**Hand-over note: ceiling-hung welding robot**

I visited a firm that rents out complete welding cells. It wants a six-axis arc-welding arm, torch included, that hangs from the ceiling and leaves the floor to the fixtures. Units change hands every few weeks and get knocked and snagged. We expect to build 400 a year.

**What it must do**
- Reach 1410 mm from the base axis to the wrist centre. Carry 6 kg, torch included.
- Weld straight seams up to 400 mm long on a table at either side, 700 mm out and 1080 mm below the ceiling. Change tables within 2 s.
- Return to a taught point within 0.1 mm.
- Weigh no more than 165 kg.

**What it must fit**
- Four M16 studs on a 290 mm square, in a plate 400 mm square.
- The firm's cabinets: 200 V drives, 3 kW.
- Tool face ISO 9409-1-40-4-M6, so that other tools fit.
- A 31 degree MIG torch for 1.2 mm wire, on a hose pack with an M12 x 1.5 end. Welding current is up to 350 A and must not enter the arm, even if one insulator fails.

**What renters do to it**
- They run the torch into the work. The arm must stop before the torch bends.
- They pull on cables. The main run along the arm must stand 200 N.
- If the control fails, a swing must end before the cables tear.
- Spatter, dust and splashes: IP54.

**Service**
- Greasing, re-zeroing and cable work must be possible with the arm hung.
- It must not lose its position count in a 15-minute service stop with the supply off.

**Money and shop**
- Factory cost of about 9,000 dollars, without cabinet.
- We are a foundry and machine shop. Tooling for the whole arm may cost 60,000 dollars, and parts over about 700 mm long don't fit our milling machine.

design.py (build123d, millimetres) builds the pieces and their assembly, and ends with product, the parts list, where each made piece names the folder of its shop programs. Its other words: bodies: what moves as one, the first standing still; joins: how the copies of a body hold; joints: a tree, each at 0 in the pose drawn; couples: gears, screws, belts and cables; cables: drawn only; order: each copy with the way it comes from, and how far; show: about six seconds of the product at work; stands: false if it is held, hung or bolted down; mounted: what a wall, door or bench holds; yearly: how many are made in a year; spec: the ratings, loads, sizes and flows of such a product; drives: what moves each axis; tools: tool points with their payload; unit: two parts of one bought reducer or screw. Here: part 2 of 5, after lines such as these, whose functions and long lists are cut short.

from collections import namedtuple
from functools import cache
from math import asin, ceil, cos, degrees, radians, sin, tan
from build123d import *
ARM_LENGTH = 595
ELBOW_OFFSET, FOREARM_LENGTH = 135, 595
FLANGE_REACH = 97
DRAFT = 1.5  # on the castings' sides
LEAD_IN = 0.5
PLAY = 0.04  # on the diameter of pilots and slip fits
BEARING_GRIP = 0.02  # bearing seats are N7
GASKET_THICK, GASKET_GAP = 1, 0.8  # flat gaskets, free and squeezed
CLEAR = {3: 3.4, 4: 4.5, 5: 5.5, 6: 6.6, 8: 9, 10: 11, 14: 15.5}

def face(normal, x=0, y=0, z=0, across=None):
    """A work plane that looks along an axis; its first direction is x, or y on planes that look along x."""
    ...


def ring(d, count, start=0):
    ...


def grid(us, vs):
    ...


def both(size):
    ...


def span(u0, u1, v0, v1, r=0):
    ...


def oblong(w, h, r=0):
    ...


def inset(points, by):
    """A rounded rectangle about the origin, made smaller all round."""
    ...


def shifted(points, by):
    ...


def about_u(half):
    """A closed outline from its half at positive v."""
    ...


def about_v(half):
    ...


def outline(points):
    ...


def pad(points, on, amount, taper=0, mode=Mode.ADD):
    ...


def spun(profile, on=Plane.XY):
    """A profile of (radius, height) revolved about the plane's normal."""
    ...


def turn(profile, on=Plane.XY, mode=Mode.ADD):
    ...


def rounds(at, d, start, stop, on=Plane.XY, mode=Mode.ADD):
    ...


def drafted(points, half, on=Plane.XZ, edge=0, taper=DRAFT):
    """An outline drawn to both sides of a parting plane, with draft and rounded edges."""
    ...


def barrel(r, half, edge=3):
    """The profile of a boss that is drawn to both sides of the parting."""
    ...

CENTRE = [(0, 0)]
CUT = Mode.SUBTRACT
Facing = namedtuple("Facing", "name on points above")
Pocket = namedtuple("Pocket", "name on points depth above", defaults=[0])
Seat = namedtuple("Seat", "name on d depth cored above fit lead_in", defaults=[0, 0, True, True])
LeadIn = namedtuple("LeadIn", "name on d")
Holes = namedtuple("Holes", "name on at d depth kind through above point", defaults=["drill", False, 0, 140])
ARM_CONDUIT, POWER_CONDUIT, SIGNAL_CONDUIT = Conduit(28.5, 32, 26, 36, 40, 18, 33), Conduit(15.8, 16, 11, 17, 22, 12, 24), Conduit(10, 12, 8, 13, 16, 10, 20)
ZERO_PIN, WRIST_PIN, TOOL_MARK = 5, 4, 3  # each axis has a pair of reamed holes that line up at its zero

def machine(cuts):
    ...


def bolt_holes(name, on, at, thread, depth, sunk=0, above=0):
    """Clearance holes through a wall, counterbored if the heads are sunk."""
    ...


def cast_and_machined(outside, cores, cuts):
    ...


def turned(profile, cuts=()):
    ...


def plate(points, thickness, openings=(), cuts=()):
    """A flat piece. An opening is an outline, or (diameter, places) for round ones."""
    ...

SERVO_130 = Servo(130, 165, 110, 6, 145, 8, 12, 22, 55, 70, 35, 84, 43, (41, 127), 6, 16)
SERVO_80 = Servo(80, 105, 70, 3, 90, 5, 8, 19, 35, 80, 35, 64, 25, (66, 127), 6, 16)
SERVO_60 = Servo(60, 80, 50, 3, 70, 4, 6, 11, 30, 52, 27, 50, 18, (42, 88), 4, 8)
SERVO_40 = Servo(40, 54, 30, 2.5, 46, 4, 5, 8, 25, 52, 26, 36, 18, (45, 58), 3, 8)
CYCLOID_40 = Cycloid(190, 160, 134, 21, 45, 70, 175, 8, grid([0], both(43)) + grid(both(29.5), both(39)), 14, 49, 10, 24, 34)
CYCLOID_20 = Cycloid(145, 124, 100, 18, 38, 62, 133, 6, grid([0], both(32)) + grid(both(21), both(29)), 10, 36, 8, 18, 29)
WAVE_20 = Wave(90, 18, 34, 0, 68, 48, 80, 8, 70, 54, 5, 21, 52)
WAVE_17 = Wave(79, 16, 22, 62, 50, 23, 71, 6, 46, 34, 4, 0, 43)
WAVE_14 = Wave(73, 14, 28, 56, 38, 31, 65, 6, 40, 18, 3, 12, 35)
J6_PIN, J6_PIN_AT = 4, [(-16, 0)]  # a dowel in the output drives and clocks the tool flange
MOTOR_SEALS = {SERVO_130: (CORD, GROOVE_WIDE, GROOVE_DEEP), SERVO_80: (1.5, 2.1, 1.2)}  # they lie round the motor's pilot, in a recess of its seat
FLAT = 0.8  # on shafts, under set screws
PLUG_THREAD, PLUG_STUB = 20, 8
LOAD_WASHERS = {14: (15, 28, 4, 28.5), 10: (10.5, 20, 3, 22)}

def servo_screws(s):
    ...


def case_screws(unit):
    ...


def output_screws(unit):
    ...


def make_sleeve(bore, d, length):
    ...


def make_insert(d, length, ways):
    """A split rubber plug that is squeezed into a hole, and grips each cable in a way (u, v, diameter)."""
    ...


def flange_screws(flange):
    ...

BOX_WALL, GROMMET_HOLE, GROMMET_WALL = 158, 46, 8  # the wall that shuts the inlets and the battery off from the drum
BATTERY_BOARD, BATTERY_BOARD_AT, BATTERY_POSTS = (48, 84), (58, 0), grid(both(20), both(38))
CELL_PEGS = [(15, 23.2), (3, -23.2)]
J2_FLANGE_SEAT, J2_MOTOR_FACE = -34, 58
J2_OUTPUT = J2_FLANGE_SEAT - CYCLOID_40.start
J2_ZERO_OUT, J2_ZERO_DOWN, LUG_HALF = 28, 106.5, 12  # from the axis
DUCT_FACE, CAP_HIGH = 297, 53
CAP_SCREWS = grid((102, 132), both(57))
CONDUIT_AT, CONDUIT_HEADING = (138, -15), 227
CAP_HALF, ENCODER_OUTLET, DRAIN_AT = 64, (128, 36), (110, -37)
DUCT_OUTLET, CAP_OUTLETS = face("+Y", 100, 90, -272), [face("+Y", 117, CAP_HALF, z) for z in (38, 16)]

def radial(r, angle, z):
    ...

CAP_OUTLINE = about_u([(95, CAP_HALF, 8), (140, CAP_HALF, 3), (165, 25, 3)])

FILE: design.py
CAP_CUTS = [
    Pocket("room", face("+Z", z=CAP_HIGH), about_u([(101, 50, 9), (141, 50, 9), (158, 23, 9)]), CAP_HIGH - GROMMET_WALL),
    Holes("screws", face("+Z", z=CAP_HIGH), CAP_SCREWS, CLEAR[5], CAP_HIGH, through=True),
    Holes("drain", face("-Z", *DRAIN_AT), CENTRE, 12, GROMMET_WALL, "tap", True),
]
CAP_JIG = [Holes("arm's conduit", face("-Z", *CONDUIT_AT), CENTRE, ARM_CONDUIT.thread, GROMMET_WALL, "tap", True),
           Holes("J1 encoder outlet", face("-Z", *ENCODER_OUTLET), CENTRE, SIGNAL_CONDUIT.thread, GROMMET_WALL, "tap", True),
           *[Holes("J2 outlet", on, CENTRE, c.thread, 14, "tap", True) for on, c in zip(CAP_OUTLETS, (POWER_CONDUIT, SIGNAL_CONDUIT))]]


def make_duct_cap():
    return plate(CAP_OUTLINE, CAP_HIGH, cuts=CAP_CUTS + CAP_JIG)


def make_drain_plug():
    """Water runs down its bore and out sideways through its head."""
    with BuildPart() as drain:
        pad(ring(15 / cos(radians(30)), 6), Plane.XY, 5)
        rounds(CENTRE, 12, -PLUG_STUB, 0)
        rounds(CENTRE, 6, -PLUG_STUB, 3, mode=CUT)
        rounds(CENTRE, 2.5, -9, 9, face("+Y", z=1.6), CUT)
    return drain.part


def motor_flange_profile(c, s, height, rim, body):
    # From the reducer's flange at z = 0 to the motor's face
    r, deep, (_, seal_wide, seal_deep) = c.pilot / 2, c.length - c.stop - 2, MOTOR_SEALS[s]
    return [(r + 1, 0), (c.flange / 2 - LEAD_IN, 0), (c.flange / 2, LEAD_IN), (c.flange / 2, rim - LEAD_IN), (c.flange / 2 - LEAD_IN, rim), (body / 2, rim), (body / 2, height - LEAD_IN),
            (body / 2 - LEAD_IN, height), (s.pilot / 2 + seal_wide, height), (s.pilot / 2 + seal_wide, height - seal_deep), (s.pilot / 2 + 0.3, height - seal_deep),
            (s.pilot / 2, height - seal_deep - 0.3), (s.pilot / 2, height - 10), (s.pilot / 2 + 4, height - 10),
            (s.pilot / 2 + 4, deep + 5), (c.carrier / 2 + 2, deep + 5), (c.carrier / 2 + 2, deep), (r, deep), (r, 2)]


def grease_vent(c, s, height, rim, body):
    """Beside the motor, where old grease leaves as new is pressed in at the arm's hub."""
    return face("+Z", -(s.frame + body) / 4, z=height)


def motor_flange_cuts(c, s, height, rim, body):
    vent = grease_vent(c, s, height, rim, body)
    return [Holes("case screws", face("-Z"), case_screws(c), CLEAR[c.screw], rim, through=True),
            Holes("motor screws", face("+Z", z=height), servo_screws(s), s.screw, s.screw + 8, "tap"),
            Holes("grease plug", vent, CENTRE, 8, 12, "tap"),
            Holes("grease vent", vent, CENTRE, 5, height - (c.length - c.stop - 2), through=True)]


J2_FLANGE = (CYCLOID_40, SERVO_130, J2_MOTOR_FACE - J2_OUTPUT - CYCLOID_40.stop, 34, 158)


def make_j2_motor_flange():
    return turned(motor_flange_profile(*J2_FLANGE), motor_flange_cuts(*J2_FLANGE))


# ---------------------------------------------------------------- lower arm; x runs from J2 to J3
ARM_ROOT, ARM_TIP = 82, 67
ARM_INNER, ARM_OUTER, ARM_BOSS = -130, -178, -188  # swung back, the arm leaves a lane beside the turret for the conduit
ARM_PARTING = (ARM_INNER + ARM_OUTER) / 2
ELBOW, ELBOW_HALF = 164, 62
J3_FLANGE_SEAT, J3_MOTOR_FACE = -42, 30
J3_OUTPUT = J3_FLANGE_SEAT - CYCLOID_20.start
Hub = namedtuple("Hub", "x unit output boss recess floor sunk plug")
HUBS = (Hub(0, CYCLOID_40, J2_OUTPUT, 73, 64, -95, 16.5, 10), Hub(ARM_LENGTH, CYCLOID_20, J3_OUTPUT, 55, 47.5, -91, 12.5, 8))
STRAPS, STRAP_FACE, STRAP_SCREWS = (178, 389), ARM_OUTER - 28, grid([0], both(24))  # the straps press the conduit 0.5 into the channel
ARM_WINDOWS, WINDOW = (225, 380), oblong(100, 52, 24)
J3_ZERO_BACK, J3_ZERO_UP = 36, 83  # from the axis, on the forearm
# The zeroing holes in the inner face, as (x, z), each with a boss behind it
ARM_ZEROS = [(J2_ZERO_DOWN, -J2_ZERO_OUT), (ARM_LENGTH - J3_ZERO_UP, J3_ZERO_BACK)]
ARM_BOSS_DEEP = 11
RIB_CROWN = ((20, ARM_OUTER), (306, ARM_OUTER - 15), (592, ARM_OUTER))
RIB_INNER = 25


def arm_edge(x):
    lean = asin((ARM_ROOT - ARM_TIP) / ARM_LENGTH)
    return (ARM_ROOT - x * sin(lean)) / cos(lean)


@cache
def arm_outside():
    tip = ARM_LENGTH + ARM_TIP
    with BuildPart() as ribs:
        for side in (1, -1):
            pad([(x, side * z) for x, z in ((92, RIB_INNER), (60, arm_edge(60) - 7), (552, arm_edge(552) - 7), (524, RIB_INNER))], face("-Y", y=ARM_OUTER + 1), 17, 18)
        with BuildSketch(face("+Z", z=-100)):
            with BuildLine():
                crown = ThreePointArc(*RIB_CROWN)
                Polyline(crown @ 1, (592, ARM_PARTING), (20, ARM_PARTING), crown @ 0)
            make_face()
        extrude(amount=200, mode=Mode.INTERSECT)
    with BuildPart() as arm:
        add(drafted(about_u([(-ARM_ROOT, arm_edge(-ARM_ROOT), ARM_ROOT), (tip, arm_edge(tip), ARM_TIP)]), ARM_PARTING - ARM_OUTER, face("-Y", y=ARM_PARTING), 6))
        add(ribs.part)
        for hub in HUBS:
            on = face("-Y", hub.x)
            turn([(0, -hub.output - 5), (hub.boss - 1.3, -hub.output - 5), (hub.boss + 0.7, -ARM_INNER + 2), (hub.boss + 1, -ARM_PARTING), (hub.boss + 0.5, -ARM_OUTER - 2), (hub.boss - 0.5, -ARM_BOSS, 4), (0, -ARM_BOSS)], on)
        for x in STRAPS:
            for _, z in STRAP_SCREWS:
                turn([(0, -ARM_OUTER - 2), (10.2, -ARM_OUTER - 2), (9, 2 - STRAP_FACE), (0, 2 - STRAP_FACE)], face("-Y", x, z=z))
    return arm.part


@cache
def arm_cores():
    # The recess for each hub's screws, and the hollow with the two windows for its core
    with BuildPart() as core:
        add(drafted(about_u([(86, arm_edge(86) - 7, 16), (528, arm_edge(528) - 7, 16)]), ARM_PARTING - ARM_OUTER - 6, face("-Y", y=ARM_PARTING), 6))
        for x in ARM_WINDOWS:
            pad(WINDOW, face("+Y", x, ARM_INNER - 8), 40, 2)
        for x, z in ARM_ZEROS:
            turn([(0, 0), (10, 0), (7.5, ARM_BOSS_DEEP, 2), (0, ARM_BOSS_DEEP)], face("-Y", x, ARM_INNER, z), CUT)
    return core.part, *[spun([(0, -hub.floor), (hub.recess - 0.5, -hub.floor, 2), (hub.recess + 1.2, 1 - ARM_BOSS), (hub.recess - 2, 35 - ARM_BOSS), (0, 35 - ARM_BOSS)], face("-Y", hub.x)) for hub in HUBS]


def hub_cuts(hub):
    c, seat, floor = hub.unit, face("+Y", hub.x, hub.output), face("-Y", hub.x, hub.floor)
    return [Facing("hub face", seat.offset(2), oblong(2 * hub.boss + 4, 2 * hub.boss + 4), 3),
            Seat("carrier recess", seat.offset(2), c.carrier, 2),
            Holes("carrier screws, heads", floor, c.bolts, LOAD_WASHERS[c.bolt][3], hub.sunk, "flat", above=2)]


def hub_holes(hub):
    c, seat, floor = hub.unit, face("+Y", hub.x, hub.output), face("-Y", hub.x, hub.floor)
    return [Holes("carrier screws", seat, c.bolts, CLEAR[c.bolt], hub.output - hub.floor - hub.sunk, through=True),
            Holes("carrier dowel", seat, [(c.pin_at, 0)], c.pin, 14, "ream", point=118),
            Holes("grease port", seat, [(-c.pin_at, 0)], 6, hub.output - hub.floor - 10),
            Holes("grease plug", floor, [(-c.pin_at, 0)], hub.plug, 12, "tap")]


ARM_CUTS = [*hub_cuts(HUBS[0]), *hub_cuts(HUBS[1]), *[Pocket("strap seat", face("-Y", x, STRAP_FACE), oblong(22, 72, 7), 0, 2) for x in STRAPS]]
ARM_JIG = [*hub_holes(HUBS[0]), *hub_holes(HUBS[1]), *[Holes("strap screws", face("-Y", x, STRAP_FACE), STRAP_SCREWS, 5, 10, "tap") for x in STRAPS],
           Holes("zeroing pins", face("+Y", y=ARM_INNER), [(x, -z) for x, z in ARM_ZEROS], ZERO_PIN, ARM_BOSS_DEEP, "ream", True)]


def make_lower_arm():
    return cast_and_machined(arm_outside(), arm_cores(), ARM_CUTS + ARM_JIG)


def make_window_plug():
    with BuildPart() as bung:
        pad(inset(WINDOW, -0.3), face("-Z"), 6)
        pad(inset(WINDOW, -3), Plane.XY, 1.5)
        pad(inset(WINDOW, -1), face("-Z", z=-6), 1)
        pad(inset(WINDOW, 2.5), face("+Z", z=-7), 7, mode=CUT)
    return bung.part


STRAP_OUTLINE, STRAP_THICK, STRAP_OPENINGS = oblong(18, 62, 3), 3, [(CLEAR[5], STRAP_SCREWS)]


def make_strap():
    return plate(STRAP_OUTLINE, STRAP_THICK, STRAP_OPENINGS)


# ---------------------------------------------------------------- forearm; x runs backward along J4, from the foot of J3
SEAM, BULKHEAD, BULKHEAD_THICK, TAIL = -446, 82, 12, 288
COVER_FACE = BULKHEAD + BULKHEAD_THICK
FOREARM_WALL, GUSSET_HALF, HUMP_TOP = 6, 50, 111
# x, half width, half height, corner radius
FOREARM_ROWS = [(-450, 56, 56.2, 54.5), (-361, 56, 56.3, 51), (-272, 56, 56.5, 50), (-183, 56.5, 57, 48), (-94, 58, 57.5, 44), (-5, 59.5, 58, 42), (86, 60, 58, 42)]
J4_OUTPUT = SEAM - 4
J4_FLANGE_SEAT = J4_OUTPUT + WAVE_20.stop
J4_SOCKET, DOG_LENGTH, DOG_FLATS, JOURNAL = 65, 12, 22.5, 25
J4_BELT_SPAN = 55
PADS = ((-383, 42, 67), (-151, 46, 68), (53, 44, 66))  # x, length, drop
PAD_HALF, PAD_HOLES = 28, grid([0], both(18))
MARK_AT, MARK_FACE, MARK_SCREWS = -422, -58, grid([-3], both(15))
BULKHEAD_SCREWS = grid(both(28), [-42]) + grid(both(36), [92])
BULKHEAD_DOWELS = grid(both(42), [55])
ELBOW_ENTRY = face("-Y", -112, -ELBOW_HALF, 24)  # the conduit ends here, where the lower arm never swings
GLANDS = ((16, face("+Y", 0, 58, 2)), (12, face("+Y", -28, 58, -2)), (12, face("+Y", -190, 54.5)))
BELT_PORT = face("+Y", 72, 56, 24)  # a tension gauge reaches the J4 belt here


def section(x, half, high, r, wall=0):
    """A rounded section across x whose top and bottom fall away from the parting."""
    fall = half * tan(radians(DRAFT))
    return face("+X", x) * outline(about_v([(0, high - wall), (half - wall, high - wall - fall, r - wall), (half - wall, fall + wall - high, r - wall), (0, wall - high)]))


def elbow(normal, y):
    return face(normal, 0, y, ELBOW_OFFSET)


@cache
def forearm_outside():
    with BuildPart() as gusset:
        add(drafted([(-206, 30), (BULKHEAD + 4, 30), (BULKHEAD + 4, ELBOW_OFFSET + 4), (0, ELBOW_OFFSET + 4), (-53, 189)], GUSSET_HALF))
        fillet([e for e in gusset.edges() if abs(e.center().Y) > GUSSET_HALF - 0.1 and -150 < e.center().X < -110], 20)
    with BuildPart() as forearm:
        loft([section(*row) for row in FOREARM_ROWS])
        add(drafted(span(SEAM - 3.5, BULKHEAD + 3.5, -80, 80), 70, taper=1), mode=Mode.INTERSECT)
        add(gusset.part)
        turn(barrel(ELBOW / 2, ELBOW_HALF, 3), elbow("+Y", 0))
        for x, length, drop in PADS:
            add(drafted([(x - length / 2 - 3, -38), (x + length / 2 + 3, -38), (x + length / 2 - 1, -drop - 2), (x - length / 2 + 1, -drop - 2)], PAD_HALF))
        pad(oblong(38, 68, 4), face("-Y", MARK_AT, -38), -MARK_FACE - 38, DRAFT)
        add(drafted(span(22, 43, 200, 224), LUG_HALF, edge=2))  # zero mark of J3
        turn([(0, -30), (24, -30), (23, 0), (0, 0)], ELBOW_ENTRY)
    return forearm.part


@cache
def forearm_cores():
    # The long room with the gusset and the belt way, and the elbow's bore
    with BuildPart() as gusset:
        add(drafted([(-182, 36), (-40, 36), (-40, 184)], GUSSET_HALF - FOREARM_WALL, edge=12))
        rounds(CENTRE, ELBOW, -70, 70, elbow("+Y", 0), CUT)
    with BuildPart() as room:
        loft([section(*row, FOREARM_WALL) for row in FOREARM_ROWS])
        pad(span(-390, 64, -70, 70), face("+Z", z=-70), 140, mode=Mode.INTERSECT)
        add(gusset.part)
        turn([(0, SEAM - 44), (40, SEAM - 40), (42, SEAM - 4), (42, J4_FLANGE_SEAT - 3), (31, J4_FLANGE_SEAT - 3), (31, -380), (0, -380)], face("+X"))
        pad(oblong(102, 66, 24), face("+X", 50), 70)
        add(drafted([(59, 20), (80, 20), (80, -34), (125, -34), (125, 82), (59, 82)], 28))
        turn([(0, 80), (33, 80), (33, 124), (0, 127)], face("+X"))
    with BuildPart() as bore:
        turn([(0, -95), (57, -95), (59, -66), (59, J3_FLANGE_SEAT + 3), (74.5, J3_FLANGE_SEAT + 3), (74.5, 66), (72, 95), (0, 95)], elbow("+Y", 0))
    return room.part, bore.part


FOREARM_CUTS = [
    Seat("J3 reducer face", elbow("+Y", J3_FLANGE_SEAT), 147, 0, 118, 3, False),
    Seat("J3 reducer pilot", elbow("+Y", J3_FLANGE_SEAT), CYCLOID_20.pilot, CYCLOID_20.start - 3.5, 118),
    *[Holes("gland, spot face", on, CENTRE, 24, 0, "flat", above=3) for _, on in GLANDS],
    *[Holes("gland", on, CENTRE, thread, 8, "tap", True) for thread, on in GLANDS],
    Holes("belt port, spot face", BELT_PORT, CENTRE, 15, 0, "flat", above=4),
    Holes("belt port", BELT_PORT, CENTRE, 10, 16, "tap", True),
    *[Facing("accessory pad", face("-Z", x, z=-drop), oblong(length + 4, 62), 2) for x, length, drop in PADS],
    *[Holes("accessory holes", face("-Z", x, z=-drop), PAD_HOLES, 6, 9, "tap") for x, _, drop in PADS],
    Facing("seam face", face("-X", SEAM), oblong(118, 118), 4),
    Seat("J4 reducer and seal", face("-X", SEAM), WAVE_20.flange, J4_FLANGE_SEAT - SEAM, 83),
    Seat("J4 reducer's tail", face("-X", J4_FLANGE_SEAT), WAVE_20.rear + 1, 27, 62, fit=False),
    Holes("J4 case screws", face("-X", J4_FLANGE_SEAT), case_screws(WAVE_20), 4, 11, "tap"),
    Facing("bulkhead face", face("+X", BULKHEAD), span(-66, 66, -72, 150), 4),
    Holes("bulkhead screws", face("+X", BULKHEAD), BULKHEAD_SCREWS, 6, 13, "tap"),
    Holes("bulkhead dowels", face("+X", BULKHEAD), BULKHEAD_DOWELS, 5, 10, "ream"),
]
# The zeroing pin's hole and two plugged holes on the far side hold the casting on its fixture
FOREARM_PINS = [(J3_ZERO_BACK, ELBOW_OFFSET + J3_ZERO_UP), *[(MARK_AT + u, v) for u, v in MARK_SCREWS]]
FOREARM_FIRST = [Holes("J3 zeroing pin", face("-Y", y=-LUG_HALF), FOREARM_PINS[:1], ZERO_PIN, 2 * LUG_HALF, "ream", True),
                 *[Holes("mark and fixture screws", face(side).offset(-MARK_FACE), FOREARM_PINS[1:], 5, 19, "tap", True) for side in ("-Y", "+Y")],
                 Holes("conduit entry", ELBOW_ENTRY, CENTRE, ARM_CONDUIT.thread, 19, "tap", True)]
FOREARM_JIG = [Holes("J3 case screws", elbow("+Y", J3_FLANGE_SEAT), case_screws(CYCLOID_20), 6, 14, "tap"),
               Holes("J4 zeroing gauge", face("+Y", SEAM + 5, 56), CENTRE, WRIST_PIN, 5, "ream", point=118)]


def make_forearm():
    return cast_and_machined(forearm_outside(), forearm_cores(), FOREARM_FIRST + FOREARM_CUTS + FOREARM_JIG)


J3_FLANGE = (CYCLOID_20, SERVO_80, J3_MOTOR_FACE - J3_OUTPUT - CYCLOID_20.stop, 28, 112)


def make_j3_motor_flange():
    return turned(motor_flange_profile(*J3_FLANGE), motor_flange_cuts(*J3_FLANGE))


MARK_OUTLINE, MARK_THICK, MARK_OPENINGS = oblong(36, 66, 3), 1.5, [(CLEAR[5], MARK_SCREWS)]


def make_mark_plate():
    return plate(MARK_OUTLINE, MARK_THICK, MARK_OPENINGS)


# The bulkhead carries the J4 shaft's rear bearing, the J4 motor and the board
BEARING_6805, BEARING_6807 = (25, 37, 7), (35, 47, 7)
TIE_RODS = grid(both(27), [13])
J4_PLATE_SCREWS = grid(both(38), (J4_BELT_SPAN - 21, J4_BELT_SPAN + 21))
SHELF_SCREWS = grid(both(32), [-28])  # beside the board, where a straight driver passes
GUARD_SCREWS = grid(both(34), [24]) + grid(both(20), [-24])
BULKHEAD_WAYS, BULKHEAD_WAY, ARM_EARTH_AT = grid(both(38.5), [-10]), 23, (44, 14)
# The cables' ways through the bulkhead's two rubber inserts, as (u, v, diameter) from their centres.
INSERT_WAYS = ({"arm signal": (0, 3.5, 9), "sensor": (0, -5.5, 4)}, {"arm power": (0, 5, 11), "J3 power": (-2.5, -5.5, 7), "J3 signal": (5.5, -4, 5)})
BUSH_SEAT, BUSH_COLLAR, BUSH_BODY = 35, 3, 25
BULKHEAD_OUTLINE = about_v([(60, -57, 42), (60, 28, 30), (GUSSET_HALF, 43, 10), (GUSSET_HALF, HUMP_TOP, 12)])
BULKHEAD_OPENINGS = [(52, [(0, J4_BELT_SPAN)]), (BULKHEAD_WAY, BULKHEAD_WAYS), (BUSH_BODY, CENTRE)]
BULKHEAD_REAR = face("+Z", z=BULKHEAD_THICK)
BULKHEAD_CUTS = [
    Seat("bearing seat", face("-Z"), BEARING_6805[1] - BEARING_GRIP, BEARING_6805[2], BUSH_BODY),
    Seat("bush seat", face("-Z", z=BEARING_6805[2]), BUSH_SEAT, BUSH_COLLAR, BUSH_BODY, lead_in=False),
    Holes("dowels", face("-Z"), [(u, -v) for u, v in BULKHEAD_DOWELS], 5, 7, "ream"),
    *bolt_holes("screws", BULKHEAD_REAR, BULKHEAD_SCREWS, 6, BULKHEAD_THICK, 6.5),
    Holes("room for the motor screws' tips", BULKHEAD_REAR, shifted(servo_screws(SERVO_60), (0, J4_BELT_SPAN)), 8, 2, "flat"),
    Holes("earth screw", BULKHEAD_REAR, [ARM_EARTH_AT], 4, BULKHEAD_THICK, "tap", True),
    Holes("tie rods", BULKHEAD_REAR, TIE_RODS, 6, BULKHEAD_THICK, "tap", True),
    Holes("motor plate, shelf and guard", BULKHEAD_REAR, J4_PLATE_SCREWS + SHELF_SCREWS + GUARD_SCREWS, 4, BULKHEAD_THICK, "tap", True),
]


def make_bulkhead():
    return plate(BULKHEAD_OUTLINE, BULKHEAD_THICK, BULKHEAD_OPENINGS, BULKHEAD_CUTS)


# A hood on the bulkhead's front, z = 0, and a tube in its socket keep the cables off the J4 belt, pulley and shaft
GUARD_WALL, GUARD_TUBE, GUARD_LENGTH, GUARD_SOCKET, GUARD_EAR = 2, 36, 272, 22, 4
HOOD_HALF, HOOD_DEEP, HOOD_TOP = 24.5, 28, 46
HOOD_FRONT = -HOOD_DEEP - GUARD_WALL


def hood(half, top):
    return about_v([(half, top), (half, -half, half)])


def make_belt_guard():
    r, bore, mouth = GUARD_TUBE / 2 + 0.15, GUARD_TUBE / 2 - GUARD_WALL, HOOD_FRONT - GUARD_SOCKET
    with BuildPart() as guard:
        pad(hood(HOOD_HALF + GUARD_WALL, HOOD_TOP), Plane.XY, HOOD_FRONT)
        turn([(0, HOOD_FRONT), (r + 6, HOOD_FRONT), (r + GUARD_WALL, HOOD_FRONT - 8), (r + GUARD_WALL, mouth, 0.5), (0, mouth)])
        for u, v in GUARD_SCREWS:
            with BuildSketch(Plane.XY.offset(-GUARD_EAR)):
                SlotCenterPoint((0.8 * u, 0.8 * v), (u, v), 9)
            extrude(amount=GUARD_EAR)
        pad(hood(HOOD_HALF, HOOD_TOP + 1), Plane.XY, -HOOD_DEEP, mode=CUT)
        turn([(0, mouth), (r + LEAD_IN, mouth), (r, mouth + LEAD_IN), (r, HOOD_FRONT), (bore, HOOD_FRONT), (bore, 0), (0, 0)], mode=CUT)
        rounds(GUARD_SCREWS, CLEAR[4], -GUARD_EAR, 0, mode=CUT)
        rounds([(BELT_PORT.origin.Z, BELT_PORT.origin.X - BULKHEAD)], 8, 0, HOOD_HALF + GUARD_WALL + 1, face("+X"), CUT)
    return guard.part


def make_shaft_guard():
    return make_sleeve(GUARD_TUBE - 2 * GUARD_WALL, GUARD_TUBE, GUARD_LENGTH)


MOTOR_PLATE = 4
J4_PLATE_OUTLINE = oblong(88, 62, 8)
J4_PLATE_OPENINGS = [(SERVO_60.pilot + 0.2, CENTRE), *[shifted(oblong(CLEAR[4], CLEAR[4] + 3, CLEAR[4] / 2), (u, v - J4_BELT_SPAN)) for u, v in J4_PLATE_SCREWS]]
J4_PLATE_CUTS = [Holes("motor screws", face("+Z", z=MOTOR_PLATE), servo_screws(SERVO_60), 4, MOTOR_PLATE, "tap", True)]


def make_j4_motor_plate():
    return plate(J4_PLATE_OUTLINE, MOTOR_PLATE, J4_PLATE_OPENINGS, J4_PLATE_CUTS)


# The belt stages, the J4 shaft and its guide tube
Pulley = namedtuple("Pulley", "teeth d groove deep hub hub_length width spigot ring screw")
PULLEY_5M = Pulley(26, 40.2, 3, 2.1, 46, 10, 11, 33, 1.5, 4)  # HTD 5M; the grooves have the end mill's round root
PULLEY_3M = Pulley(22, 20.2, 2, 1.25, 25, 6, 7.5, 15, 1.2, 3)  # HTD 3M, likewise
OPEN_5M, OPEN_3M = PULLEY_5M._replace(ring=0), PULLEY_3M._replace(ring=0)  # the motors' pulleys have no ring, so that they slide into the slackened belts


def pulley_profile(p, bore, nose=0):
    r, end = bore / 2 + 0.01, p.hub_length + p.width + p.ring
    spigot = (p.spigot - PLAY) / 2
    front = [(p.d / 2, end - p.ring), (spigot, end - p.ring), (spigot, end - 0.3), (spigot - 0.3, end)] if p.ring else [(p.d / 2, end)]
    tip = [(r + 1.7, end), (r + 1.7, end + nose)] if nose else []
    return [(r + 0.3, 0), (p.hub / 2 - 0.3, 0), (p.hub / 2, 0.3), (p.hub / 2, p.hub_length), (p.d / 2, p.hub_length), *front, *tip, (r + 0.3, end + nose), (r, end + nose - 0.3), (r, 0.3)]


def pulley_cuts(p, bore):
    return [Holes("set screw", face("+X", p.hub / 2, z=p.hub_length / 2), CENTRE, p.screw, (p.hub - bore) / 2, "tap", True)]


def make_pulley(p, bore, nose=0):
    with BuildPart() as pulley:
        turn(pulley_profile(p, bore, nose))
        with BuildSketch(face("+Z", z=p.hub_length)):
            with PolarLocations(p.d / 2 - p.deep + p.groove, p.teeth):
                SlotOverall(2 * p.groove, p.groove)
        extrude(amount=p.width, mode=CUT)
        machine(pulley_cuts(p, bore))
    return pulley.part


def pulley_ring_profile(p):
    return [(p.spigot / 2 + 0.4, 0), (p.hub / 2, 0), (p.hub / 2, p.ring), (p.spigot / 2, p.ring), (p.spigot / 2, 0.4)]


def make_pulley_ring(p):
    return turned(pulley_ring_profile(p))


def make_belt(p, centres, width):
    # A toothed belt from the origin along +x
    pitch = 5 if p is PULLEY_5M else 3
    with BuildPart() as belt:
        with BuildSketch():
            with Locations((centres / 2, 0)):
                SlotCenterToCenter(centres, p.d + 2 * p.ring)
                SlotCenterToCenter(centres, p.d, mode=CUT)
                with GridLocations(pitch, p.d, int((centres - 0.6 * p.d) / pitch), 2):
                    Circle(p.ring - 0.2)
        extrude(amount=width)
    return belt.part


J4_SHAFT, J4_SHAFT_BORE = 28, 19
END_FLOAT = 1  # the rear bearing alone locates the shaft: its dog stops short of the socket's floor
J4_SHAFT_START = J4_OUTPUT + J4_SOCKET - DOG_LENGTH + END_FLOAT
J4_PULLEY_AT, J4_PULLEY_NOSE = 57, 2.5
J4_SHAFT_LENGTH = BULKHEAD + BEARING_6805[2] - J4_SHAFT_START
J4_SHAFT_PROFILE = [(J4_SHAFT_BORE / 2, 0), (JOURNAL / 2 - LEAD_IN, 0), (JOURNAL / 2, LEAD_IN), (JOURNAL / 2, DOG_LENGTH + 2), (J4_SHAFT / 2, DOG_LENGTH + 2),
                    (J4_SHAFT / 2, J4_PULLEY_AT - J4_SHAFT_START), (JOURNAL / 2, J4_PULLEY_AT - J4_SHAFT_START), (JOURNAL / 2, J4_SHAFT_LENGTH - LEAD_IN),
                    (JOURNAL / 2 - LEAD_IN, J4_SHAFT_LENGTH), (J4_SHAFT_BORE / 2, J4_SHAFT_LENGTH)]
J4_SHAFT_CUTS = [*[Pocket("dog flat", face(side, x), span(-14, 14, *sorted((-6 * way, (DOG_LENGTH + 1) * way)), 3.5), 0, 1.5) for side, x, way in (("+X", DOG_FLATS / 2, 1), ("-X", -DOG_FLATS / 2, -1))],
                 Pocket("set screw flat", face("+X", JOURNAL / 2 - FLAT, z=J4_PULLEY_AT - J4_SHAFT_START + 5), oblong(22, 8, 3.5), 0, 1)]


def make_j4_shaft():
    return turned(J4_SHAFT_PROFILE, J4_SHAFT_CUTS)


GUIDE_TUBE, GUIDE_WALL, GUIDE_LENGTH, LEAD_SPREAD = 17, 1, 556, 2.6
CLAMP_LENGTH, BUSH_LENGTH = 12, 24
# The bush's collar is shut in by the bearing's outer ring. The tube turns in its front half; its rear half holds the leads' fixed clamp.
BUSH_PROFILE = [(16.6, 0), (BUSH_SEAT / 2 + 0.05, 0), (BUSH_SEAT / 2 + 0.05, BUSH_COLLAR - 0.6), (BUSH_SEAT / 2 - 0.55, BUSH_COLLAR), (BUSH_BODY / 2 - 0.5, BUSH_COLLAR),
                (BUSH_BODY / 2 - 0.5, BUSH_LENGTH - 0.5), (BUSH_BODY / 2 - 1, BUSH_LENGTH), (GUIDE_TUBE / 2 - GUIDE_WALL + 0.5, BUSH_LENGTH), (GUIDE_TUBE / 2 - GUIDE_WALL, BUSH_LENGTH - 0.5),
                (GUIDE_TUBE / 2 - GUIDE_WALL, BUSH_LENGTH - CLAMP_LENGTH), (GUIDE_TUBE / 2 + 0.1, BUSH_LENGTH - CLAMP_LENGTH), (GUIDE_TUBE / 2 + 0.1, 1.3), (GUIDE_TUBE / 2 + 0.6, 0.8), (16.6, 0.8)]


def make_guide_tube():
    return make_sleeve(GUIDE_TUBE - 2 * GUIDE_WALL, GUIDE_TUBE, GUIDE_LENGTH)


def make_lead_clamp():
    """Grips the wrist's four leads at each end of the guide tube, so that they twist along its length and not at their plugs."""
    return make_insert(GUIDE_TUBE - 2 * GUIDE_WALL, CLAMP_LENGTH, [(u, v, 4.5) for u, v in grid(both(LEAD_SPREAD), both(LEAD_SPREAD))])


def make_tube_bush():
    return turned(BUSH_PROFILE)


def make_shaft_seal():
    r = WAVE_20.output / 2
    return turned([(r - 0.3, 5.5), (r + 1, 3), (r + 1, 0), (45.1, 0), (45.1, 7), (43, 7), (43, 2), (r + 3, 2), (r + 3, 7), (r + 1, 7)])


TAIL_SEAT, TAIL_WALL = TAIL - 14, 5
# The cover is drawn onto the tie rods' ends, which leaves its gasket squeezed by 20%.
TAIL_GASKET_THICK, TAIL_GASKET_GAP = 3, 2.4

TAIL_FACE = COVER_FACE + TAIL_GASKET_GAP
TAIL_GASKET = (BULKHEAD_OUTLINE, TAIL_GASKET_THICK, [about_v([(54.5, -51.5, 36.5), (54.5, 25, 24.5), (44.5, 41, 15), (44.5, HUMP_TOP - 5.5, 7)])])
ROD_LENGTH, ROD_FLATS = TAIL_SEAT - COVER_FACE, 10
ROD_CUTS = [Holes("stud", face("-Z"), CENTRE, 6, 14, "tap"), Holes("screw", face("+Z", z=ROD_LENGTH), CENTRE, 6, 14, "tap")]


def make_tie_rod():
    return plate(ring(ROD_FLATS / cos(radians(30)), 6), ROD_LENGTH, cuts=ROD_CUTS)


def make_rear_gasket():
    return plate(*TAIL_GASKET)


SIDE = face("-Y", 188, -62)
SIDE_OUTLINE, SIDE_THICK = oblong(158, 74, 8), 3
SIDE_SCREWS = grid(both(71), both(29))
FEEDER_SOCKET, USER_SOCKET, SPARE_PORT, SIDE_STRAP = (-42, 0), (49, 0), (17, -10), (-4, 0)
FEEDER_FLANGE, USER_FLANGE = 46, 34
SOCKET_HIGH = 5  # the sockets are sunk, so that their side-entry plugs, 15 high, pass under the lower arm


@cache
def tail_outside():
    with BuildPart() as hump:
        add(drafted([(60, 10), (270, 10), (270, 45), (163, HUMP_TOP + 0.7, 30), (60, HUMP_TOP + 0.7)], GUSSET_HALF))
        fillet([e for e in hump.edges() if abs(e.center().Y) > GUSSET_HALF - 0.1 and e.center().Z > 70], 11)
    with BuildPart() as cover:
        loft([section(COVER_FACE - 4, 60, 58, 42), section(TAIL + 0.5, 57, 52, 41)])
        fillet(cover.faces().sort_by(Axis.X)[-1].edges(), 18)
        add(hump.part)
        add(drafted(span(TAIL_FACE - 3.5, TAIL, -80, 130), 70, taper=1), mode=Mode.INTERSECT)
        pad(oblong(162, 78, 10), SIDE.offset(-18), 20, DRAFT)
    return cover.part


@cache
def tail_core():
    # Walls, and bosses for the tie rods and the panel's screws
    with BuildPart() as core:
        loft([section(COVER_FACE - 30, 60, 58.5, 42, TAIL_WALL), section(TAIL - TAIL_WALL, 57, 52, 41, TAIL_WALL)])
        fillet(core.faces().sort_by(Axis.X)[-1].edges(), 13)
        rounds(TIE_RODS, 20, TAIL_SEAT - 2, TAIL, face("+X"), CUT)
        add(drafted([(50, 10), (264.5, 10), (264.5, 42.5), (161, HUMP_TOP - TAIL_WALL, 25), (50, HUMP_TOP - TAIL_WALL)], GUSSET_HALF - TAIL_WALL + 0.5, edge=7))
        add(drafted(span(COVER_FACE - 28, TAIL, -80, 130), 70), mode=Mode.INTERSECT)
        pad(oblong(150, 67, 5), SIDE.offset(-32), 26.5, DRAFT)
        rounds(SIDE_SCREWS, 13, -15, 0, SIDE, CUT)
        pad(oblong(131, 60, 12), SIDE.offset(-25), 50, 1)
    return core.part


TAIL_CUTS = [
    Facing("joint face", face("-X", TAIL_FACE), span(-66, 66, -116, 62), 4),
    Facing("panel seat", SIDE, oblong(166, 82), 2),
    Holes("panel screws", SIDE, SIDE_SCREWS, 4, 9, "tap"),
    Holes("tie rod seats", face("-X", TAIL_SEAT), [(u, -v) for u, v in TIE_RODS], 21, 0, "flat", above=3),
    *bolt_holes("tie rod screws", face("+X", TAIL), TIE_RODS, 6, TAIL - TAIL_SEAT, 6.5),
]


def make_rear_cover():
    return cast_and_machined(tail_outside(), [tail_core()], TAIL_CUTS)


SOCKET_SCREWS = shifted(flange_screws(FEEDER_FLANGE), FEEDER_SOCKET) + shifted(flange_screws(USER_FLANGE), USER_SOCKET)
SIDE_OPENINGS = [(CLEAR[4], SIDE_SCREWS), (32, [FEEDER_SOCKET]), (22, [USER_SOCKET]), (12.4, [SPARE_PORT]), (CLEAR[5], shifted(STRAP_SCREWS, SIDE_STRAP))]
SIDE_CUTS = [Holes("socket screws", face("+Z", z=SIDE_THICK), SOCKET_SCREWS, 3, SIDE_THICK, "tap", True)]
SIDE_GASKET = (SIDE_OUTLINE, GASKET_THICK, [oblong(132, 61, 12), (CLEAR[4], SIDE_SCREWS)])


def make_side_panel():
    return plate(SIDE_OUTLINE, SIDE_THICK, SIDE_OPENINGS, SIDE_CUTS)


def make_side_gasket():
    return plate(*SIDE_GASKET)


def make_blanking_plug():
    return turned([(0, -14), (2.6, -14), (3.15, -13), (3.15, 0), (5, 0), (5, 1.5), (0, 1.5)])


def make_square_socket(flange, body, capped):
    with BuildPart() as socket:
        pad(oblong(flange, flange, 3), Plane.XY, 3)
        rounds(CENTRE, body, -14, 0)
        pad(oblong(flange - 14, flange - 14, 6), Plane.XY, SOCKET_HIGH)
        if not capped:
            rounds(grid((-5, 0, 5), (-5, 0, 5)), 2.5, SOCKET_HIGH - 8, SOCKET_HIGH, mode=CUT)
        rounds(flange_screws(flange), CLEAR[3], 0, 3, mode=CUT)
    return socket.part


SHELF_SHEET, SHELF_BEND, SHELF_HALF, SHELF_LENGTH, SHELF_LIP, SHELF_DROP = 2, 2, 26, 156, 20, 42
SHELF_EARS, EAR_HIGH = 38, 12
ARM_BOARD, ARM_BOARD_AT, ARM_BOARD_POSTS = (84, 50), (68, 0), grid(both(38), both(21))
BLOCK_AT, BLOCK_SCREWS = (137, 0), grid([0], both(18))
SHELF_CUTS = [Holes("standoffs", face("+Z", z=SHELF_SHEET), shifted(ARM_BOARD_POSTS, ARM_BOARD_AT), 4.2, SHELF_SHEET, "ream", True),
              Holes("clinch nuts", face("+Z", z=SHELF_SHEET), shifted(BLOCK_SCREWS, BLOCK_AT), 5.4, SHELF_SHEET, "ream", True)]


def make_shelf():
    t = SHELF_SHEET
    with BuildPart() as shelf:
        pad([(0, SHELF_LIP), (0, 0, SHELF_BEND + t), (SHELF_LENGTH, 0), (SHELF_LENGTH, t), (t, t, SHELF_BEND), (t, SHELF_LIP)], face("-Y", y=SHELF_HALF), 2 * SHELF_HALF)
        pad(span(*both(SHELF_EARS), SHELF_LIP - EAR_HIGH, SHELF_LIP, 3), face("+X"), t)
        rounds([(u, v + SHELF_DROP) for u, v in SHELF_SCREWS], CLEAR[4], 0, t, face("+X"), CUT)
        machine(SHELF_CUTS)
    return shelf.part


BOARD_THICK, BOARD_CORNER = 1.6, 2


def make_battery_board():
    return plate(oblong(*BATTERY_BOARD, BOARD_CORNER), BOARD_THICK, [(3.2, BATTERY_POSTS), (2.6, CELL_PEGS)])


def make_arm_board():
    return plate(oblong(*ARM_BOARD, BOARD_CORNER), BOARD_THICK, [(3.2, ARM_BOARD_POSTS)])


def make_power_block():
    with BuildPart() as block:
        pad(oblong(26, 48, 2), Plane.XY, 5)
        pad(oblong(26, 27, 1), Plane.XY, 44)
        rounds(BLOCK_SCREWS, CLEAR[4], 0, 5, mode=CUT)
    return block.part


# ---------------------------------------------------------------- wrist; x runs backward from J5
FORK_FACE, RING_THICK, WRIST_ROUND = 135, 13, 112
CHEEK, POCKET_FLOOR, COVER_SEAT = 39, 50, 57
HAND_HALF, HAND_FACE, J6_PLATE = 36, 50, 6
J5_OUTPUT = WAVE_17.start - POCKET_FLOOR
J5_BELT_SPAN = 94.5
WRIST_OUTLINE = span(-57, 127, -57, 57, 48)
WRIST_POCKET = span(-41, 117, -41, 41, 36)
COVER_SCREWS = grid((-11, 69), both(50)) + [(-51, 0), (121.5, 0)]
FORK_SCREWS, FORK_SCREW_SEAT = grid(both(13), both(44)), 100
J5_PLATE_SCREWS = grid([63], both(27)) + grid([92], both(30))
J5_ZERO_AT, J5_CLIP_AT = [(-37.5, 0)], (62, -22)  # under the far cover
STUB_PILOT, STUB_SCREWS = 48, ring(58, 4, 45)
FORK_PILOT = 70
RING_PROFILE = [(19, -2.5), (FORK_PILOT / 2 - LEAD_IN, -2.5), (FORK_PILOT / 2 - PLAY / 2, -2), (FORK_PILOT / 2 - PLAY / 2, 0), (WRIST_ROUND / 2 - 1, 0), (WRIST_ROUND / 2, 1),
                (WRIST_ROUND / 2, RING_THICK - 1), (WRIST_ROUND / 2 - 1, RING_THICK), (WAVE_20.output / 2 + LEAD_IN, RING_THICK), (WAVE_20.output / 2, RING_THICK - LEAD_IN),
                (WAVE_20.output / 2, RING_THICK - 3), (GUIDE_TUBE / 2 + LEAD_IN, RING_THICK - 3), (GUIDE_TUBE / 2 + 0.06, RING_THICK - 3.5), (GUIDE_TUBE / 2 + 0.06, 3)]
RING_CUTS = [*bolt_holes("output screws", face("-Z", z=-2.5), output_screws(WAVE_20), 5, RING_THICK - 0.5, 6),
             Holes("fork screws", face("-Z"), FORK_SCREWS, 6, RING_THICK, "tap", True)]
RING_JIG = [Holes("spanner hole", radial(WRIST_ROUND / 2, a, RING_THICK / 2), CENTRE, 4, 4, point=118) for a in range(30, 360, 60)]
RING_JIG += [Holes("J4 zeroing gauge", radial(WRIST_ROUND / 2, 0, RING_THICK / 2), CENTRE, WRIST_PIN, 5, "ream", point=118)]


def make_seam_ring():
    return turned(RING_PROFILE, RING_CUTS + RING_JIG)


@cache
def fork_outside():
    with BuildPart() as fork:
        add(drafted([(u + (0.8 if u > 0 else -0.8), v + (0.8 if v > 0 else -0.8), r) for u, v, r in WRIST_OUTLINE], COVER_SEAT + 2, taper=1))
        turn([(0, 50), (WRIST_ROUND / 2 - 0.2, 50), (WRIST_ROUND / 2 - 0.2, FORK_FACE + 2), (0, FORK_FACE + 5)], face("+X"))
        for side in ("+Y", "-Y"):
            pad([(u - (2 if u > 0 else -2), v - (2 if v > 0 else -2), r - 2) for u, v, r in WRIST_POCKET], face(side).offset(COVER_SEAT + 2).reverse(), COVER_SEAT - POCKET_FLOOR, 5, CUT)
    return fork.part


@cache
def fork_cores():
    # The gap that the hand swings in, and the motor's room
    gap = drafted(about_u([(-76, 76, 20), (95, 76), (77, 30.5), (62.5, 13)]), CHEEK, taper=1)
    with BuildPart() as room:
        pad(about_u([(73.5, 19, 5), (85, 33, 5), (103, 33, 5), (117, 16, 5)]), face("+Y", y=-CHEEK), CHEEK + POCKET_FLOOR + 2)
        pad(about_u([(73.5, 19, 5), (85, 33, 5), (103, 33, 5), (115, 16, 5)]), face("+Y", y=POCKET_FLOOR + 2), 30, 2)
        turn([(0, 105), (32, 105), (32, FORK_FACE + 30), (0, FORK_FACE + 33)], face("+X"))
    return gap, room.part


def cheek_cuts(side):
    on = face(side)
    return [Facing("cover seat", on.offset(COVER_SEAT), span(-60, 130, -60, 60), 2),
            Pocket("drive pocket", on.offset(COVER_SEAT), WRIST_POCKET, COVER_SEAT - POCKET_FLOOR),
            Holes("cover screws", on.offset(COVER_SEAT), COVER_SCREWS, 4, 9.5, "tap")]


FORK_CUTS = [
    *cheek_cuts("-Y"),
    Seat("J5 reducer pilot", face("-Y", y=-POCKET_FLOOR), WAVE_17.front, POCKET_FLOOR - CHEEK + 1),
    Seat("stub pilot, in line", face("-Y", y=CHEEK), STUB_PILOT, POCKET_FLOOR - CHEEK + 3, lead_in=False),
    Pocket("motor window", face("-Y", J5_BELT_SPAN, -POCKET_FLOOR), oblong(43, 52, 5.5), POCKET_FLOOR - CHEEK + 1, COVER_SEAT - POCKET_FLOOR),
    Holes("J5 case and motor plate screws", face("-Y", y=-POCKET_FLOOR), case_screws(WAVE_17) + J5_PLATE_SCREWS, 4, POCKET_FLOOR - CHEEK, "tap", True),
    *cheek_cuts("+Y"),
    LeadIn("stub pilot", face("+Y", y=POCKET_FLOOR), STUB_PILOT),
    Holes("stub and clip screws", face("+Y", y=POCKET_FLOOR), [*STUB_SCREWS, (J5_CLIP_AT[0], -J5_CLIP_AT[1])], 4, POCKET_FLOOR - CHEEK, "tap", True),
    Holes("J5 zeroing pin", face("+Y", y=POCKET_FLOOR), J5_ZERO_AT, WRIST_PIN, POCKET_FLOOR - CHEEK, "ream", True),
    Facing("ring face", face("+X", FORK_FACE), oblong(118, 118), 5),
    Seat("ring pilot", face("+X", FORK_FACE), FORK_PILOT, 4, 64),
    Holes("ring screws", face("+X", FORK_FACE), FORK_SCREWS, CLEAR[6], FORK_FACE - FORK_SCREW_SEAT + 1),
    Holes("ring screws, heads", face("-X", FORK_SCREW_SEAT), FORK_SCREWS, 11, 0, "flat", above=22),
]


def make_wrist_fork():
    return cast_and_machined(fork_outside(), fork_cores(), FORK_CUTS)


def make_zeroing_plug():
    # It shuts J5's zeroing hole, which opens beside the hand, and is pulled by its head for the pin
    r = WRIST_PIN / 2
    return turned([(0, -9), (r - 0.4, -9), (r + 0.2, -8), (r + 0.2, 0), (r + 1, 0), (r + 1, 6), (0, 6)])


COVER_RIM, COVER_HIGH, COVER_WALL, COVER_SCALLOP = 7, 24, 4, 16


@cache
def wrist_cover_outside():
    with BuildPart() as cover:
        pad(WRIST_OUTLINE, face("+Z", z=-2), COVER_RIM + 2, 2)
        fillet(cover.faces().sort_by(Axis.Z)[-1].edges(), 2.5)
        pad(inset(WRIST_OUTLINE, 10), face("+Z", z=4), COVER_HIGH - 4, 8)
        fillet(cover.edges(Select.NEW), 2.5)
        fillet(cover.faces().sort_by(Axis.Z)[-1].edges(), 7)
    return cover.part


@cache
def wrist_cover_core():
    with BuildPart() as core:
        pad(inset(WRIST_OUTLINE, 13.5), face("+Z", z=-2), COVER_HIGH - COVER_WALL + 2, 8)
        fillet(core.faces().sort_by(Axis.Z)[-1].edges(), 3)
        pad(inset(WRIST_OUTLINE, 13.5), face("-Z", z=-2), 20, 5)
        for u, v in COVER_SCREWS:
            turn([(0, -23), (COVER_SCALLOP / 2 + 4, -23), (COVER_SCALLOP / 2 + 3, -2), (COVER_SCALLOP / 2 + 4, COVER_HIGH), (0, COVER_HIGH)], face("+Z", u, v), CUT)
    return core.part


WRIST_COVER_CUTS = [Facing("joint face", face("-Z"), span(-60, 130, -60, 60), 2),
                    Holes("scallops", face("+Z", z=COVER_RIM), COVER_SCREWS, COVER_SCALLOP, 0, "flat", above=COVER_HIGH - COVER_RIM),
                    *bolt_holes("screws", face("+Z", z=COVER_RIM), COVER_SCREWS, 4, COVER_RIM, 3)]


def make_wrist_cover():
    return cast_and_machined(wrist_cover_outside(), [wrist_cover_core()], WRIST_COVER_CUTS)


WRIST_GASKET = (WRIST_OUTLINE, GASKET_THICK, [span(-42, 115, -42, 42, 36), (CLEAR[4], COVER_SCREWS)])


def make_wrist_gasket():
    return plate(*WRIST_GASKET)


# The J5 motor's plate, the stub, the tilting body and the J6 motor's flange
J5_PLATE_OUTLINE = about_u([(55, 36, 6), (115, 36, 26)])
J5_PLATE_OPENINGS = [(SERVO_40.pilot + 0.2, [(J5_BELT_SPAN, 0)]), *[shifted(oblong(CLEAR[4] + 2, CLEAR[4], CLEAR[4] / 2), at) for at in J5_PLATE_SCREWS]]
J5_PLATE_CUTS = [Holes("motor screws", face("+Z", J5_BELT_SPAN, z=MOTOR_PLATE), servo_screws(SERVO_40), 4, MOTOR_PLATE, "tap", True)]


def make_j5_motor_plate():
    return plate(J5_PLATE_OUTLINE, MOTOR_PLATE, J5_PLATE_OPENINGS, J5_PLATE_CUTS)


STUB_FLANGE, STUB_SHOULDER = 4, POCKET_FLOOR - HAND_HALF
STUB_PROFILE = [(17, -STUB_FLANGE), (33.5, -STUB_FLANGE), (34, 0.5 - STUB_FLANGE), (34, 0), (STUB_PILOT / 2 - PLAY / 2, 0), (STUB_PILOT / 2 - PLAY / 2, 10), (STUB_PILOT / 2 - 1, 11), (19, 11),
                (19, STUB_SHOULDER), (BEARING_6807[0] / 2, STUB_SHOULDER), (BEARING_6807[0] / 2, STUB_SHOULDER + 6.5), (BEARING_6807[0] / 2 - LEAD_IN, STUB_SHOULDER + 7),
                (14.5, STUB_SHOULDER + 7), (14, STUB_SHOULDER + 6.5), (14, -1)]
STUB_CUTS = bolt_holes("screws", face("-Z", z=-STUB_FLANGE), STUB_SCREWS, 4, STUB_FLANGE)


def make_stub():
    return turned(STUB_PROFILE, STUB_CUTS)


HAND_SCREW_SEAT = -25.5
# The far bearing's outer ring floats in its seat. Under it sits the sleeve that turns the J6 motor's leads with the hand, out through the stub.
SLEEVE_AT, SLEEVE_FLANGE, SLEEVE_BORE, SLEEVE_LENGTH, SLEEVE_INSERT = 25, 3, 22, 27, 10
SLEEVE_WAYS = [(u, 0, 4.5) for u in both(4)]
SLEEVE_PROFILE = [(SLEEVE_BORE / 2 + 1, 0), (BEARING_6807[1] / 2 - LEAD_IN, 0), (BEARING_6807[1] / 2 + 0.05, LEAD_IN), (BEARING_6807[1] / 2 + 0.05, SLEEVE_FLANGE), (13, SLEEVE_FLANGE),
                  (13, SLEEVE_LENGTH - LEAD_IN), (13 - LEAD_IN, SLEEVE_LENGTH), (SLEEVE_BORE / 2 + LEAD_IN, SLEEVE_LENGTH), (SLEEVE_BORE / 2, SLEEVE_LENGTH - LEAD_IN), (SLEEVE_BORE / 2, 1)]


def make_lead_sleeve():
    return turned(SLEEVE_PROFILE)


@cache
def hand_outside():
    r = WAVE_14.flange / 2
    with BuildPart() as hand:
        turn([(0, -54), (32.5, -52, 4), (r, -22), (r, HAND_FACE + 2), (0, HAND_FACE + 4)], face("-X"))
        turn(barrel(30, HAND_HALF + 2.5, 1), face("+Y"))
    return hand.part


@cache
def hand_core():
    # The J6 motor's room and the leads' way to the stub
    with BuildPart() as core:
        pad(oblong(48, 48, 16), face("-X", 48.5), 48.5 + HAND_FACE - 6)
        pad(span(15, 27, -9, 9, 4), face("-X", 16), 16 + HAND_FACE - 6)  # room for the motor's outlets and leads
        turn([(0, HAND_FACE - 7), (26, HAND_FACE - 7), (26, HAND_FACE + 40), (0, HAND_FACE + 43)], face("-X"))
        turn([(0, 0), (19, 0), (19, HAND_HALF), (18, HAND_HALF + 25), (0, HAND_HALF + 25)], face("+Y"))
    return core.part


HAND_CUTS = [
    Facing("reducer side", face("-Y", y=-HAND_HALF), span(-56, 56, -34, 34), 2.5),
    Seat("output recess", face("-Y", y=-HAND_HALF), WAVE_17.output, HAND_HALF + J5_OUTPUT),
    Holes("output screws", face("-Y", y=J5_OUTPUT), output_screws(WAVE_17), CLEAR[4], HAND_SCREW_SEAT - J5_OUTPUT, through=True),
    Facing("bearing side", face("+Y", y=HAND_HALF), span(-56, 56, -34, 34), 2.5),
    Seat("screw seat", face("+Y", y=HAND_HALF), 43, HAND_HALF - HAND_SCREW_SEAT, fit=False),
    Seat("bearing seat", face("+Y", y=HAND_HALF), BEARING_6807[1] + PLAY / 2, HAND_HALF - SLEEVE_AT, 43),
    Holes("J5 zeroing pin", face("+Y", y=HAND_HALF), J5_ZERO_AT, WRIST_PIN, 4, "ream"),
    Facing("front face", face("-X", -HAND_FACE), oblong(78, 78), 4),
    Seat("motor flange pilot", face("-X", -HAND_FACE), 56, 12, 40),
    Holes("J6 case screws", face("-X", -HAND_FACE), case_screws(WAVE_14), 4, 12, "tap"),
]


def make_hand():
    return cast_and_machined(hand_outside(), [hand_core()], HAND_CUTS)


J6_OUTPUT = HAND_FACE + J6_PLATE + WAVE_14.stop
J6_SHAFT_END = J6_OUTPUT - HAND_FACE - SERVO_40.reach  # behind the output's face
J6_FLANGE_PROFILE = [(15.5, 0), (26.8, 0), (26.8, -2), (28 - LEAD_IN, -2), (28 - PLAY / 2, -1.5), (28 - PLAY / 2, 0), (WAVE_14.flange / 2 - LEAD_IN, 0), (WAVE_14.flange / 2, LEAD_IN), (WAVE_14.flange / 2, J6_PLATE),
                     (WAVE_14.rear / 2 + LEAD_IN, J6_PLATE), (WAVE_14.rear / 2, J6_PLATE - LEAD_IN), (WAVE_14.rear / 2, 2.8), (SERVO_40.pilot / 2, 2.8), (SERVO_40.pilot / 2, LEAD_IN)]
J6_FLANGE_CUTS = [Holes("case screws", face("+Z", z=J6_PLATE), case_screws(WAVE_14), CLEAR[4], J6_PLATE, through=True),
                  Holes("motor screws", face("+Z", z=J6_PLATE), servo_screws(SERVO_40), 4, J6_PLATE, "tap", True)]


J6_FLANGE_JIG = [Holes("J6 zeroing gauge", radial(WAVE_14.flange / 2, 0, J6_PLATE / 2), CENTRE, TOOL_MARK, 3, "ream", point=118)]


def make_j6_motor_flange():
    return turned(J6_FLANGE_PROFILE, J6_FLANGE_CUTS + J6_FLANGE_JIG)


# The tool flange is ISO 9409-1-40-4-M6: its boss, and its pilot over the screws' heads, are 6 deep. A plug in its floor shuts the reducer's grease room.
TOOL_FACE, TOOL_PILOT, TOOL_SCREWS, TOOL_PIN = 50, 25, ring(40, 4, 45), [(20, 0)]
TOOL_FLOOR, TOOL_PLUG = 4, 5  # the plug's head seats on the floor, which keeps its tip off the screw in the motor's shaft
TOOL_THICK = FLANGE_REACH - J6_OUTPUT
TOOL_PROFILE = [(WAVE_14.output / 2 + LEAD_IN, -2), (28, -2), (28.5, -1.5), (28.5, 6.5), (28, 7), (TOOL_FACE / 2, 7), (TOOL_FACE / 2, TOOL_THICK - LEAD_IN), (TOOL_FACE / 2 - LEAD_IN, TOOL_THICK),
                (TOOL_PILOT / 2 + LEAD_IN, TOOL_THICK), (TOOL_PILOT / 2, TOOL_THICK - LEAD_IN), (TOOL_PILOT / 2, TOOL_FLOOR), (2, TOOL_FLOOR), (2, 0), (WAVE_14.output / 2, 0), (WAVE_14.output / 2, -1.5)]
TOOL_CUTS = [Holes("output screws", face("+Z", z=TOOL_FLOOR), output_screws(WAVE_14), CLEAR[3], TOOL_FLOOR, through=True),
             Holes("tool screws", face("+Z", z=TOOL_THICK), TOOL_SCREWS, 6, TOOL_THICK + 2, "tap", True),
             Holes("dowel", face("+Z", z=TOOL_THICK), TOOL_PIN, 6, 7, "ream"),
             Holes("grease plug", face("+Z", z=TOOL_FLOOR), CENTRE, TOOL_PLUG, TOOL_FLOOR, "tap", True),
             Holes("drive dowel", face("-Z"), J6_PIN_AT, J6_PIN, 6, "ream")]
TOOL_JIG = [Holes("J6 zeroing gauge", radial(28.5, 0, 2), CENTRE, TOOL_MARK, 3, "ream", point=118)]


def make_tool_flange():
    return turned(TOOL_PROFILE, TOOL_CUTS + TOOL_JIG)


# ---------------------------------------------------------------- torch
# Two barriers keep the welding current out of the arm: the torch's jacket and sleeve, and the disc, whose screws sit in bushes and whose dowels sit in blind holes, one in each face.
DISC_THICK, BRACKET_HUB, BRACKET_THICK = 11, 67, 25
BRACKET_PIN, BRACKET_SUNK, BUSH_FLANGE = [(-u, v) for u, v in TOOL_PIN], 4, 1.5
BRACKET_FACE = FLANGE_REACH + DISC_THICK
CLAMP_AT, TORCH_TILT = (-194.5, -153), 13
CLAMP = Pos(CLAMP_AT[0], 0, CLAMP_AT[1]) * Rot(0, TORCH_TILT, 0)  # its -x runs forward along the torch
SENSOR_RISE, SENSOR_REAR, SENSOR_FRONT, SENSOR_SCREWS = 46, 54, -6, ring(28, 4, 45)
HOLDER_PINS, SENSOR_SOCKET = grid([0], both(14)), face("+X", 24, z=40)
TORCH_KEY_AT, TORCH_KEY, TORCH_KEY_DEEP = -9, 6, 3  # a dowel in the holder's seat clocks the torch by its jacket
# The bracket and its arm are half-lapped, on a pivot screw; a dowel sets the torch's angle, and a second screw at the ears' tip locks it.
KNUCKLE_HALF, EAR_THICK = 24, 12
TONGUE_FRONT, TONGUE_REAR, LAP_TOP, LAP_END, LAP_GAP = -131, -116, -34, -68, 1
LAP_PIVOT, LAP_LOCK, LAP_PIN = (-141, -52), (-165, -48), (-123, -48)
EAR_CHIN = (-163, -62, 6)
# At the arm's foot two screws draw two like clamp halves onto the shock sensor's shank, which a dowel clocks.
SHANK, SHANK_LONG, SHANK_CLAMP_HIGH, SHANK_SCREWS, SHANK_KEY = 14, 20, 13, grid([0], both(14)), 4
SHANK_MIDDLE, FOOT_RISE = SENSOR_REAR + SHANK_LONG / 2, SENSOR_RISE + SHANK_CLAMP_HIGH
CLAMP_GAP = 0.5  # between a split clamp's face and its middle
BRACKET_CLIP = face("-Z", -125.5, -62, across="+Y")
TORCH_BODY, NECK, NECK_WALL, NECK_START, NECK_RUN, NECK_BEND, NECK_RADIUS, NECK_END = 27, 18, 3, 30, 149, 31, 64, 28
DISC_PROFILE = [(4, -3), (TOOL_PILOT / 2 - LEAD_IN, -3), (TOOL_PILOT / 2 - 0.05, -2.5), (TOOL_PILOT / 2 - 0.05, 0), (TOOL_FACE / 2 - LEAD_IN, 0), (TOOL_FACE / 2, LEAD_IN),
                (TOOL_FACE / 2, DISC_THICK - LEAD_IN), (TOOL_FACE / 2 - LEAD_IN, DISC_THICK), (TOOL_PILOT / 2 - 0.05, DISC_THICK), (TOOL_PILOT / 2 - 0.05, DISC_THICK + 2.5),
                (TOOL_PILOT / 2 - LEAD_IN, DISC_THICK + 3), (4, DISC_THICK + 3)]
DISC_CUTS = [*bolt_holes("screws", face("+Z", z=DISC_THICK), TOOL_SCREWS, 6, DISC_THICK),
             Seat("bracket's dowel", face("+Z", *BRACKET_PIN[0], DISC_THICK), 6 + PLAY, 6, fit=False), Seat("flange's dowel", face("-Z", *TOOL_PIN[0]), 6 + PLAY, 6, fit=False)]


def make_insulating_disc():
    return turned(DISC_PROFILE, DISC_CUTS)


def make_insulating_bush():
    return turned([(3.1, -19), (4, -19), (4, 0), (6, 0), (6, BUSH_FLANGE), (3.1, BUSH_FLANGE)])


def beside_clamp(x, z):
    p = (CLAMP * Pos(x, 0, z)).position
    return p.X, p.Z


@cache
def bracket_outside():
    stock, end = 2.5, LAP_END + LAP_GAP
    flank = [(30, -7.5), (34, -8), (28.5, LAP_TOP + 1.5)]
    with BuildPart() as tongue:
        add(drafted([(TONGUE_FRONT, 0), (TONGUE_REAR, 0), (TONGUE_REAR, -45), (TONGUE_REAR + 1.5, end), (TONGUE_FRONT, end)], BRACKET_HUB / 2 + 2))
        pad([(0, -1), *flank, (stock, LAP_TOP + 0.3), (stock, -80), (-KNUCKLE_HALF, -80), (-KNUCKLE_HALF, LAP_TOP + 1), *[(-y, z) for y, z in flank[::-1]]], face("+X", -140), 40, mode=Mode.INTERSECT)
    with BuildPart() as ear:
        add(drafted([(-125, -38), (-147, -28, 7), (-169, -54, 2), EAR_CHIN, (-152, end + 0.5, 6), (-125, end + 0.5)], EAR_THICK + 2))
        turn(barrel(7.5, EAR_THICK + 1.5, 0.5), face("+Y", LAP_LOCK[0], z=LAP_LOCK[1]))
        split(bisect_by=face("+Y", y=stock), keep=Keep.BOTTOM)
    with BuildPart() as bracket:
        rounds(CENTRE, BRACKET_HUB, BRACKET_FACE - 5, BRACKET_FACE + BRACKET_THICK + 1, face("-X"))
        add(drafted(span(-BRACKET_FACE - BRACKET_THICK, 3 - BRACKET_FACE, -40, 40), 40), mode=Mode.INTERSECT)
        add([tongue.part, ear.part])
    return bracket.part


BRACKET_FRONT, EAR_FACE = face("-X", -BRACKET_FACE - BRACKET_THICK), face("-Y", y=-EAR_THICK)
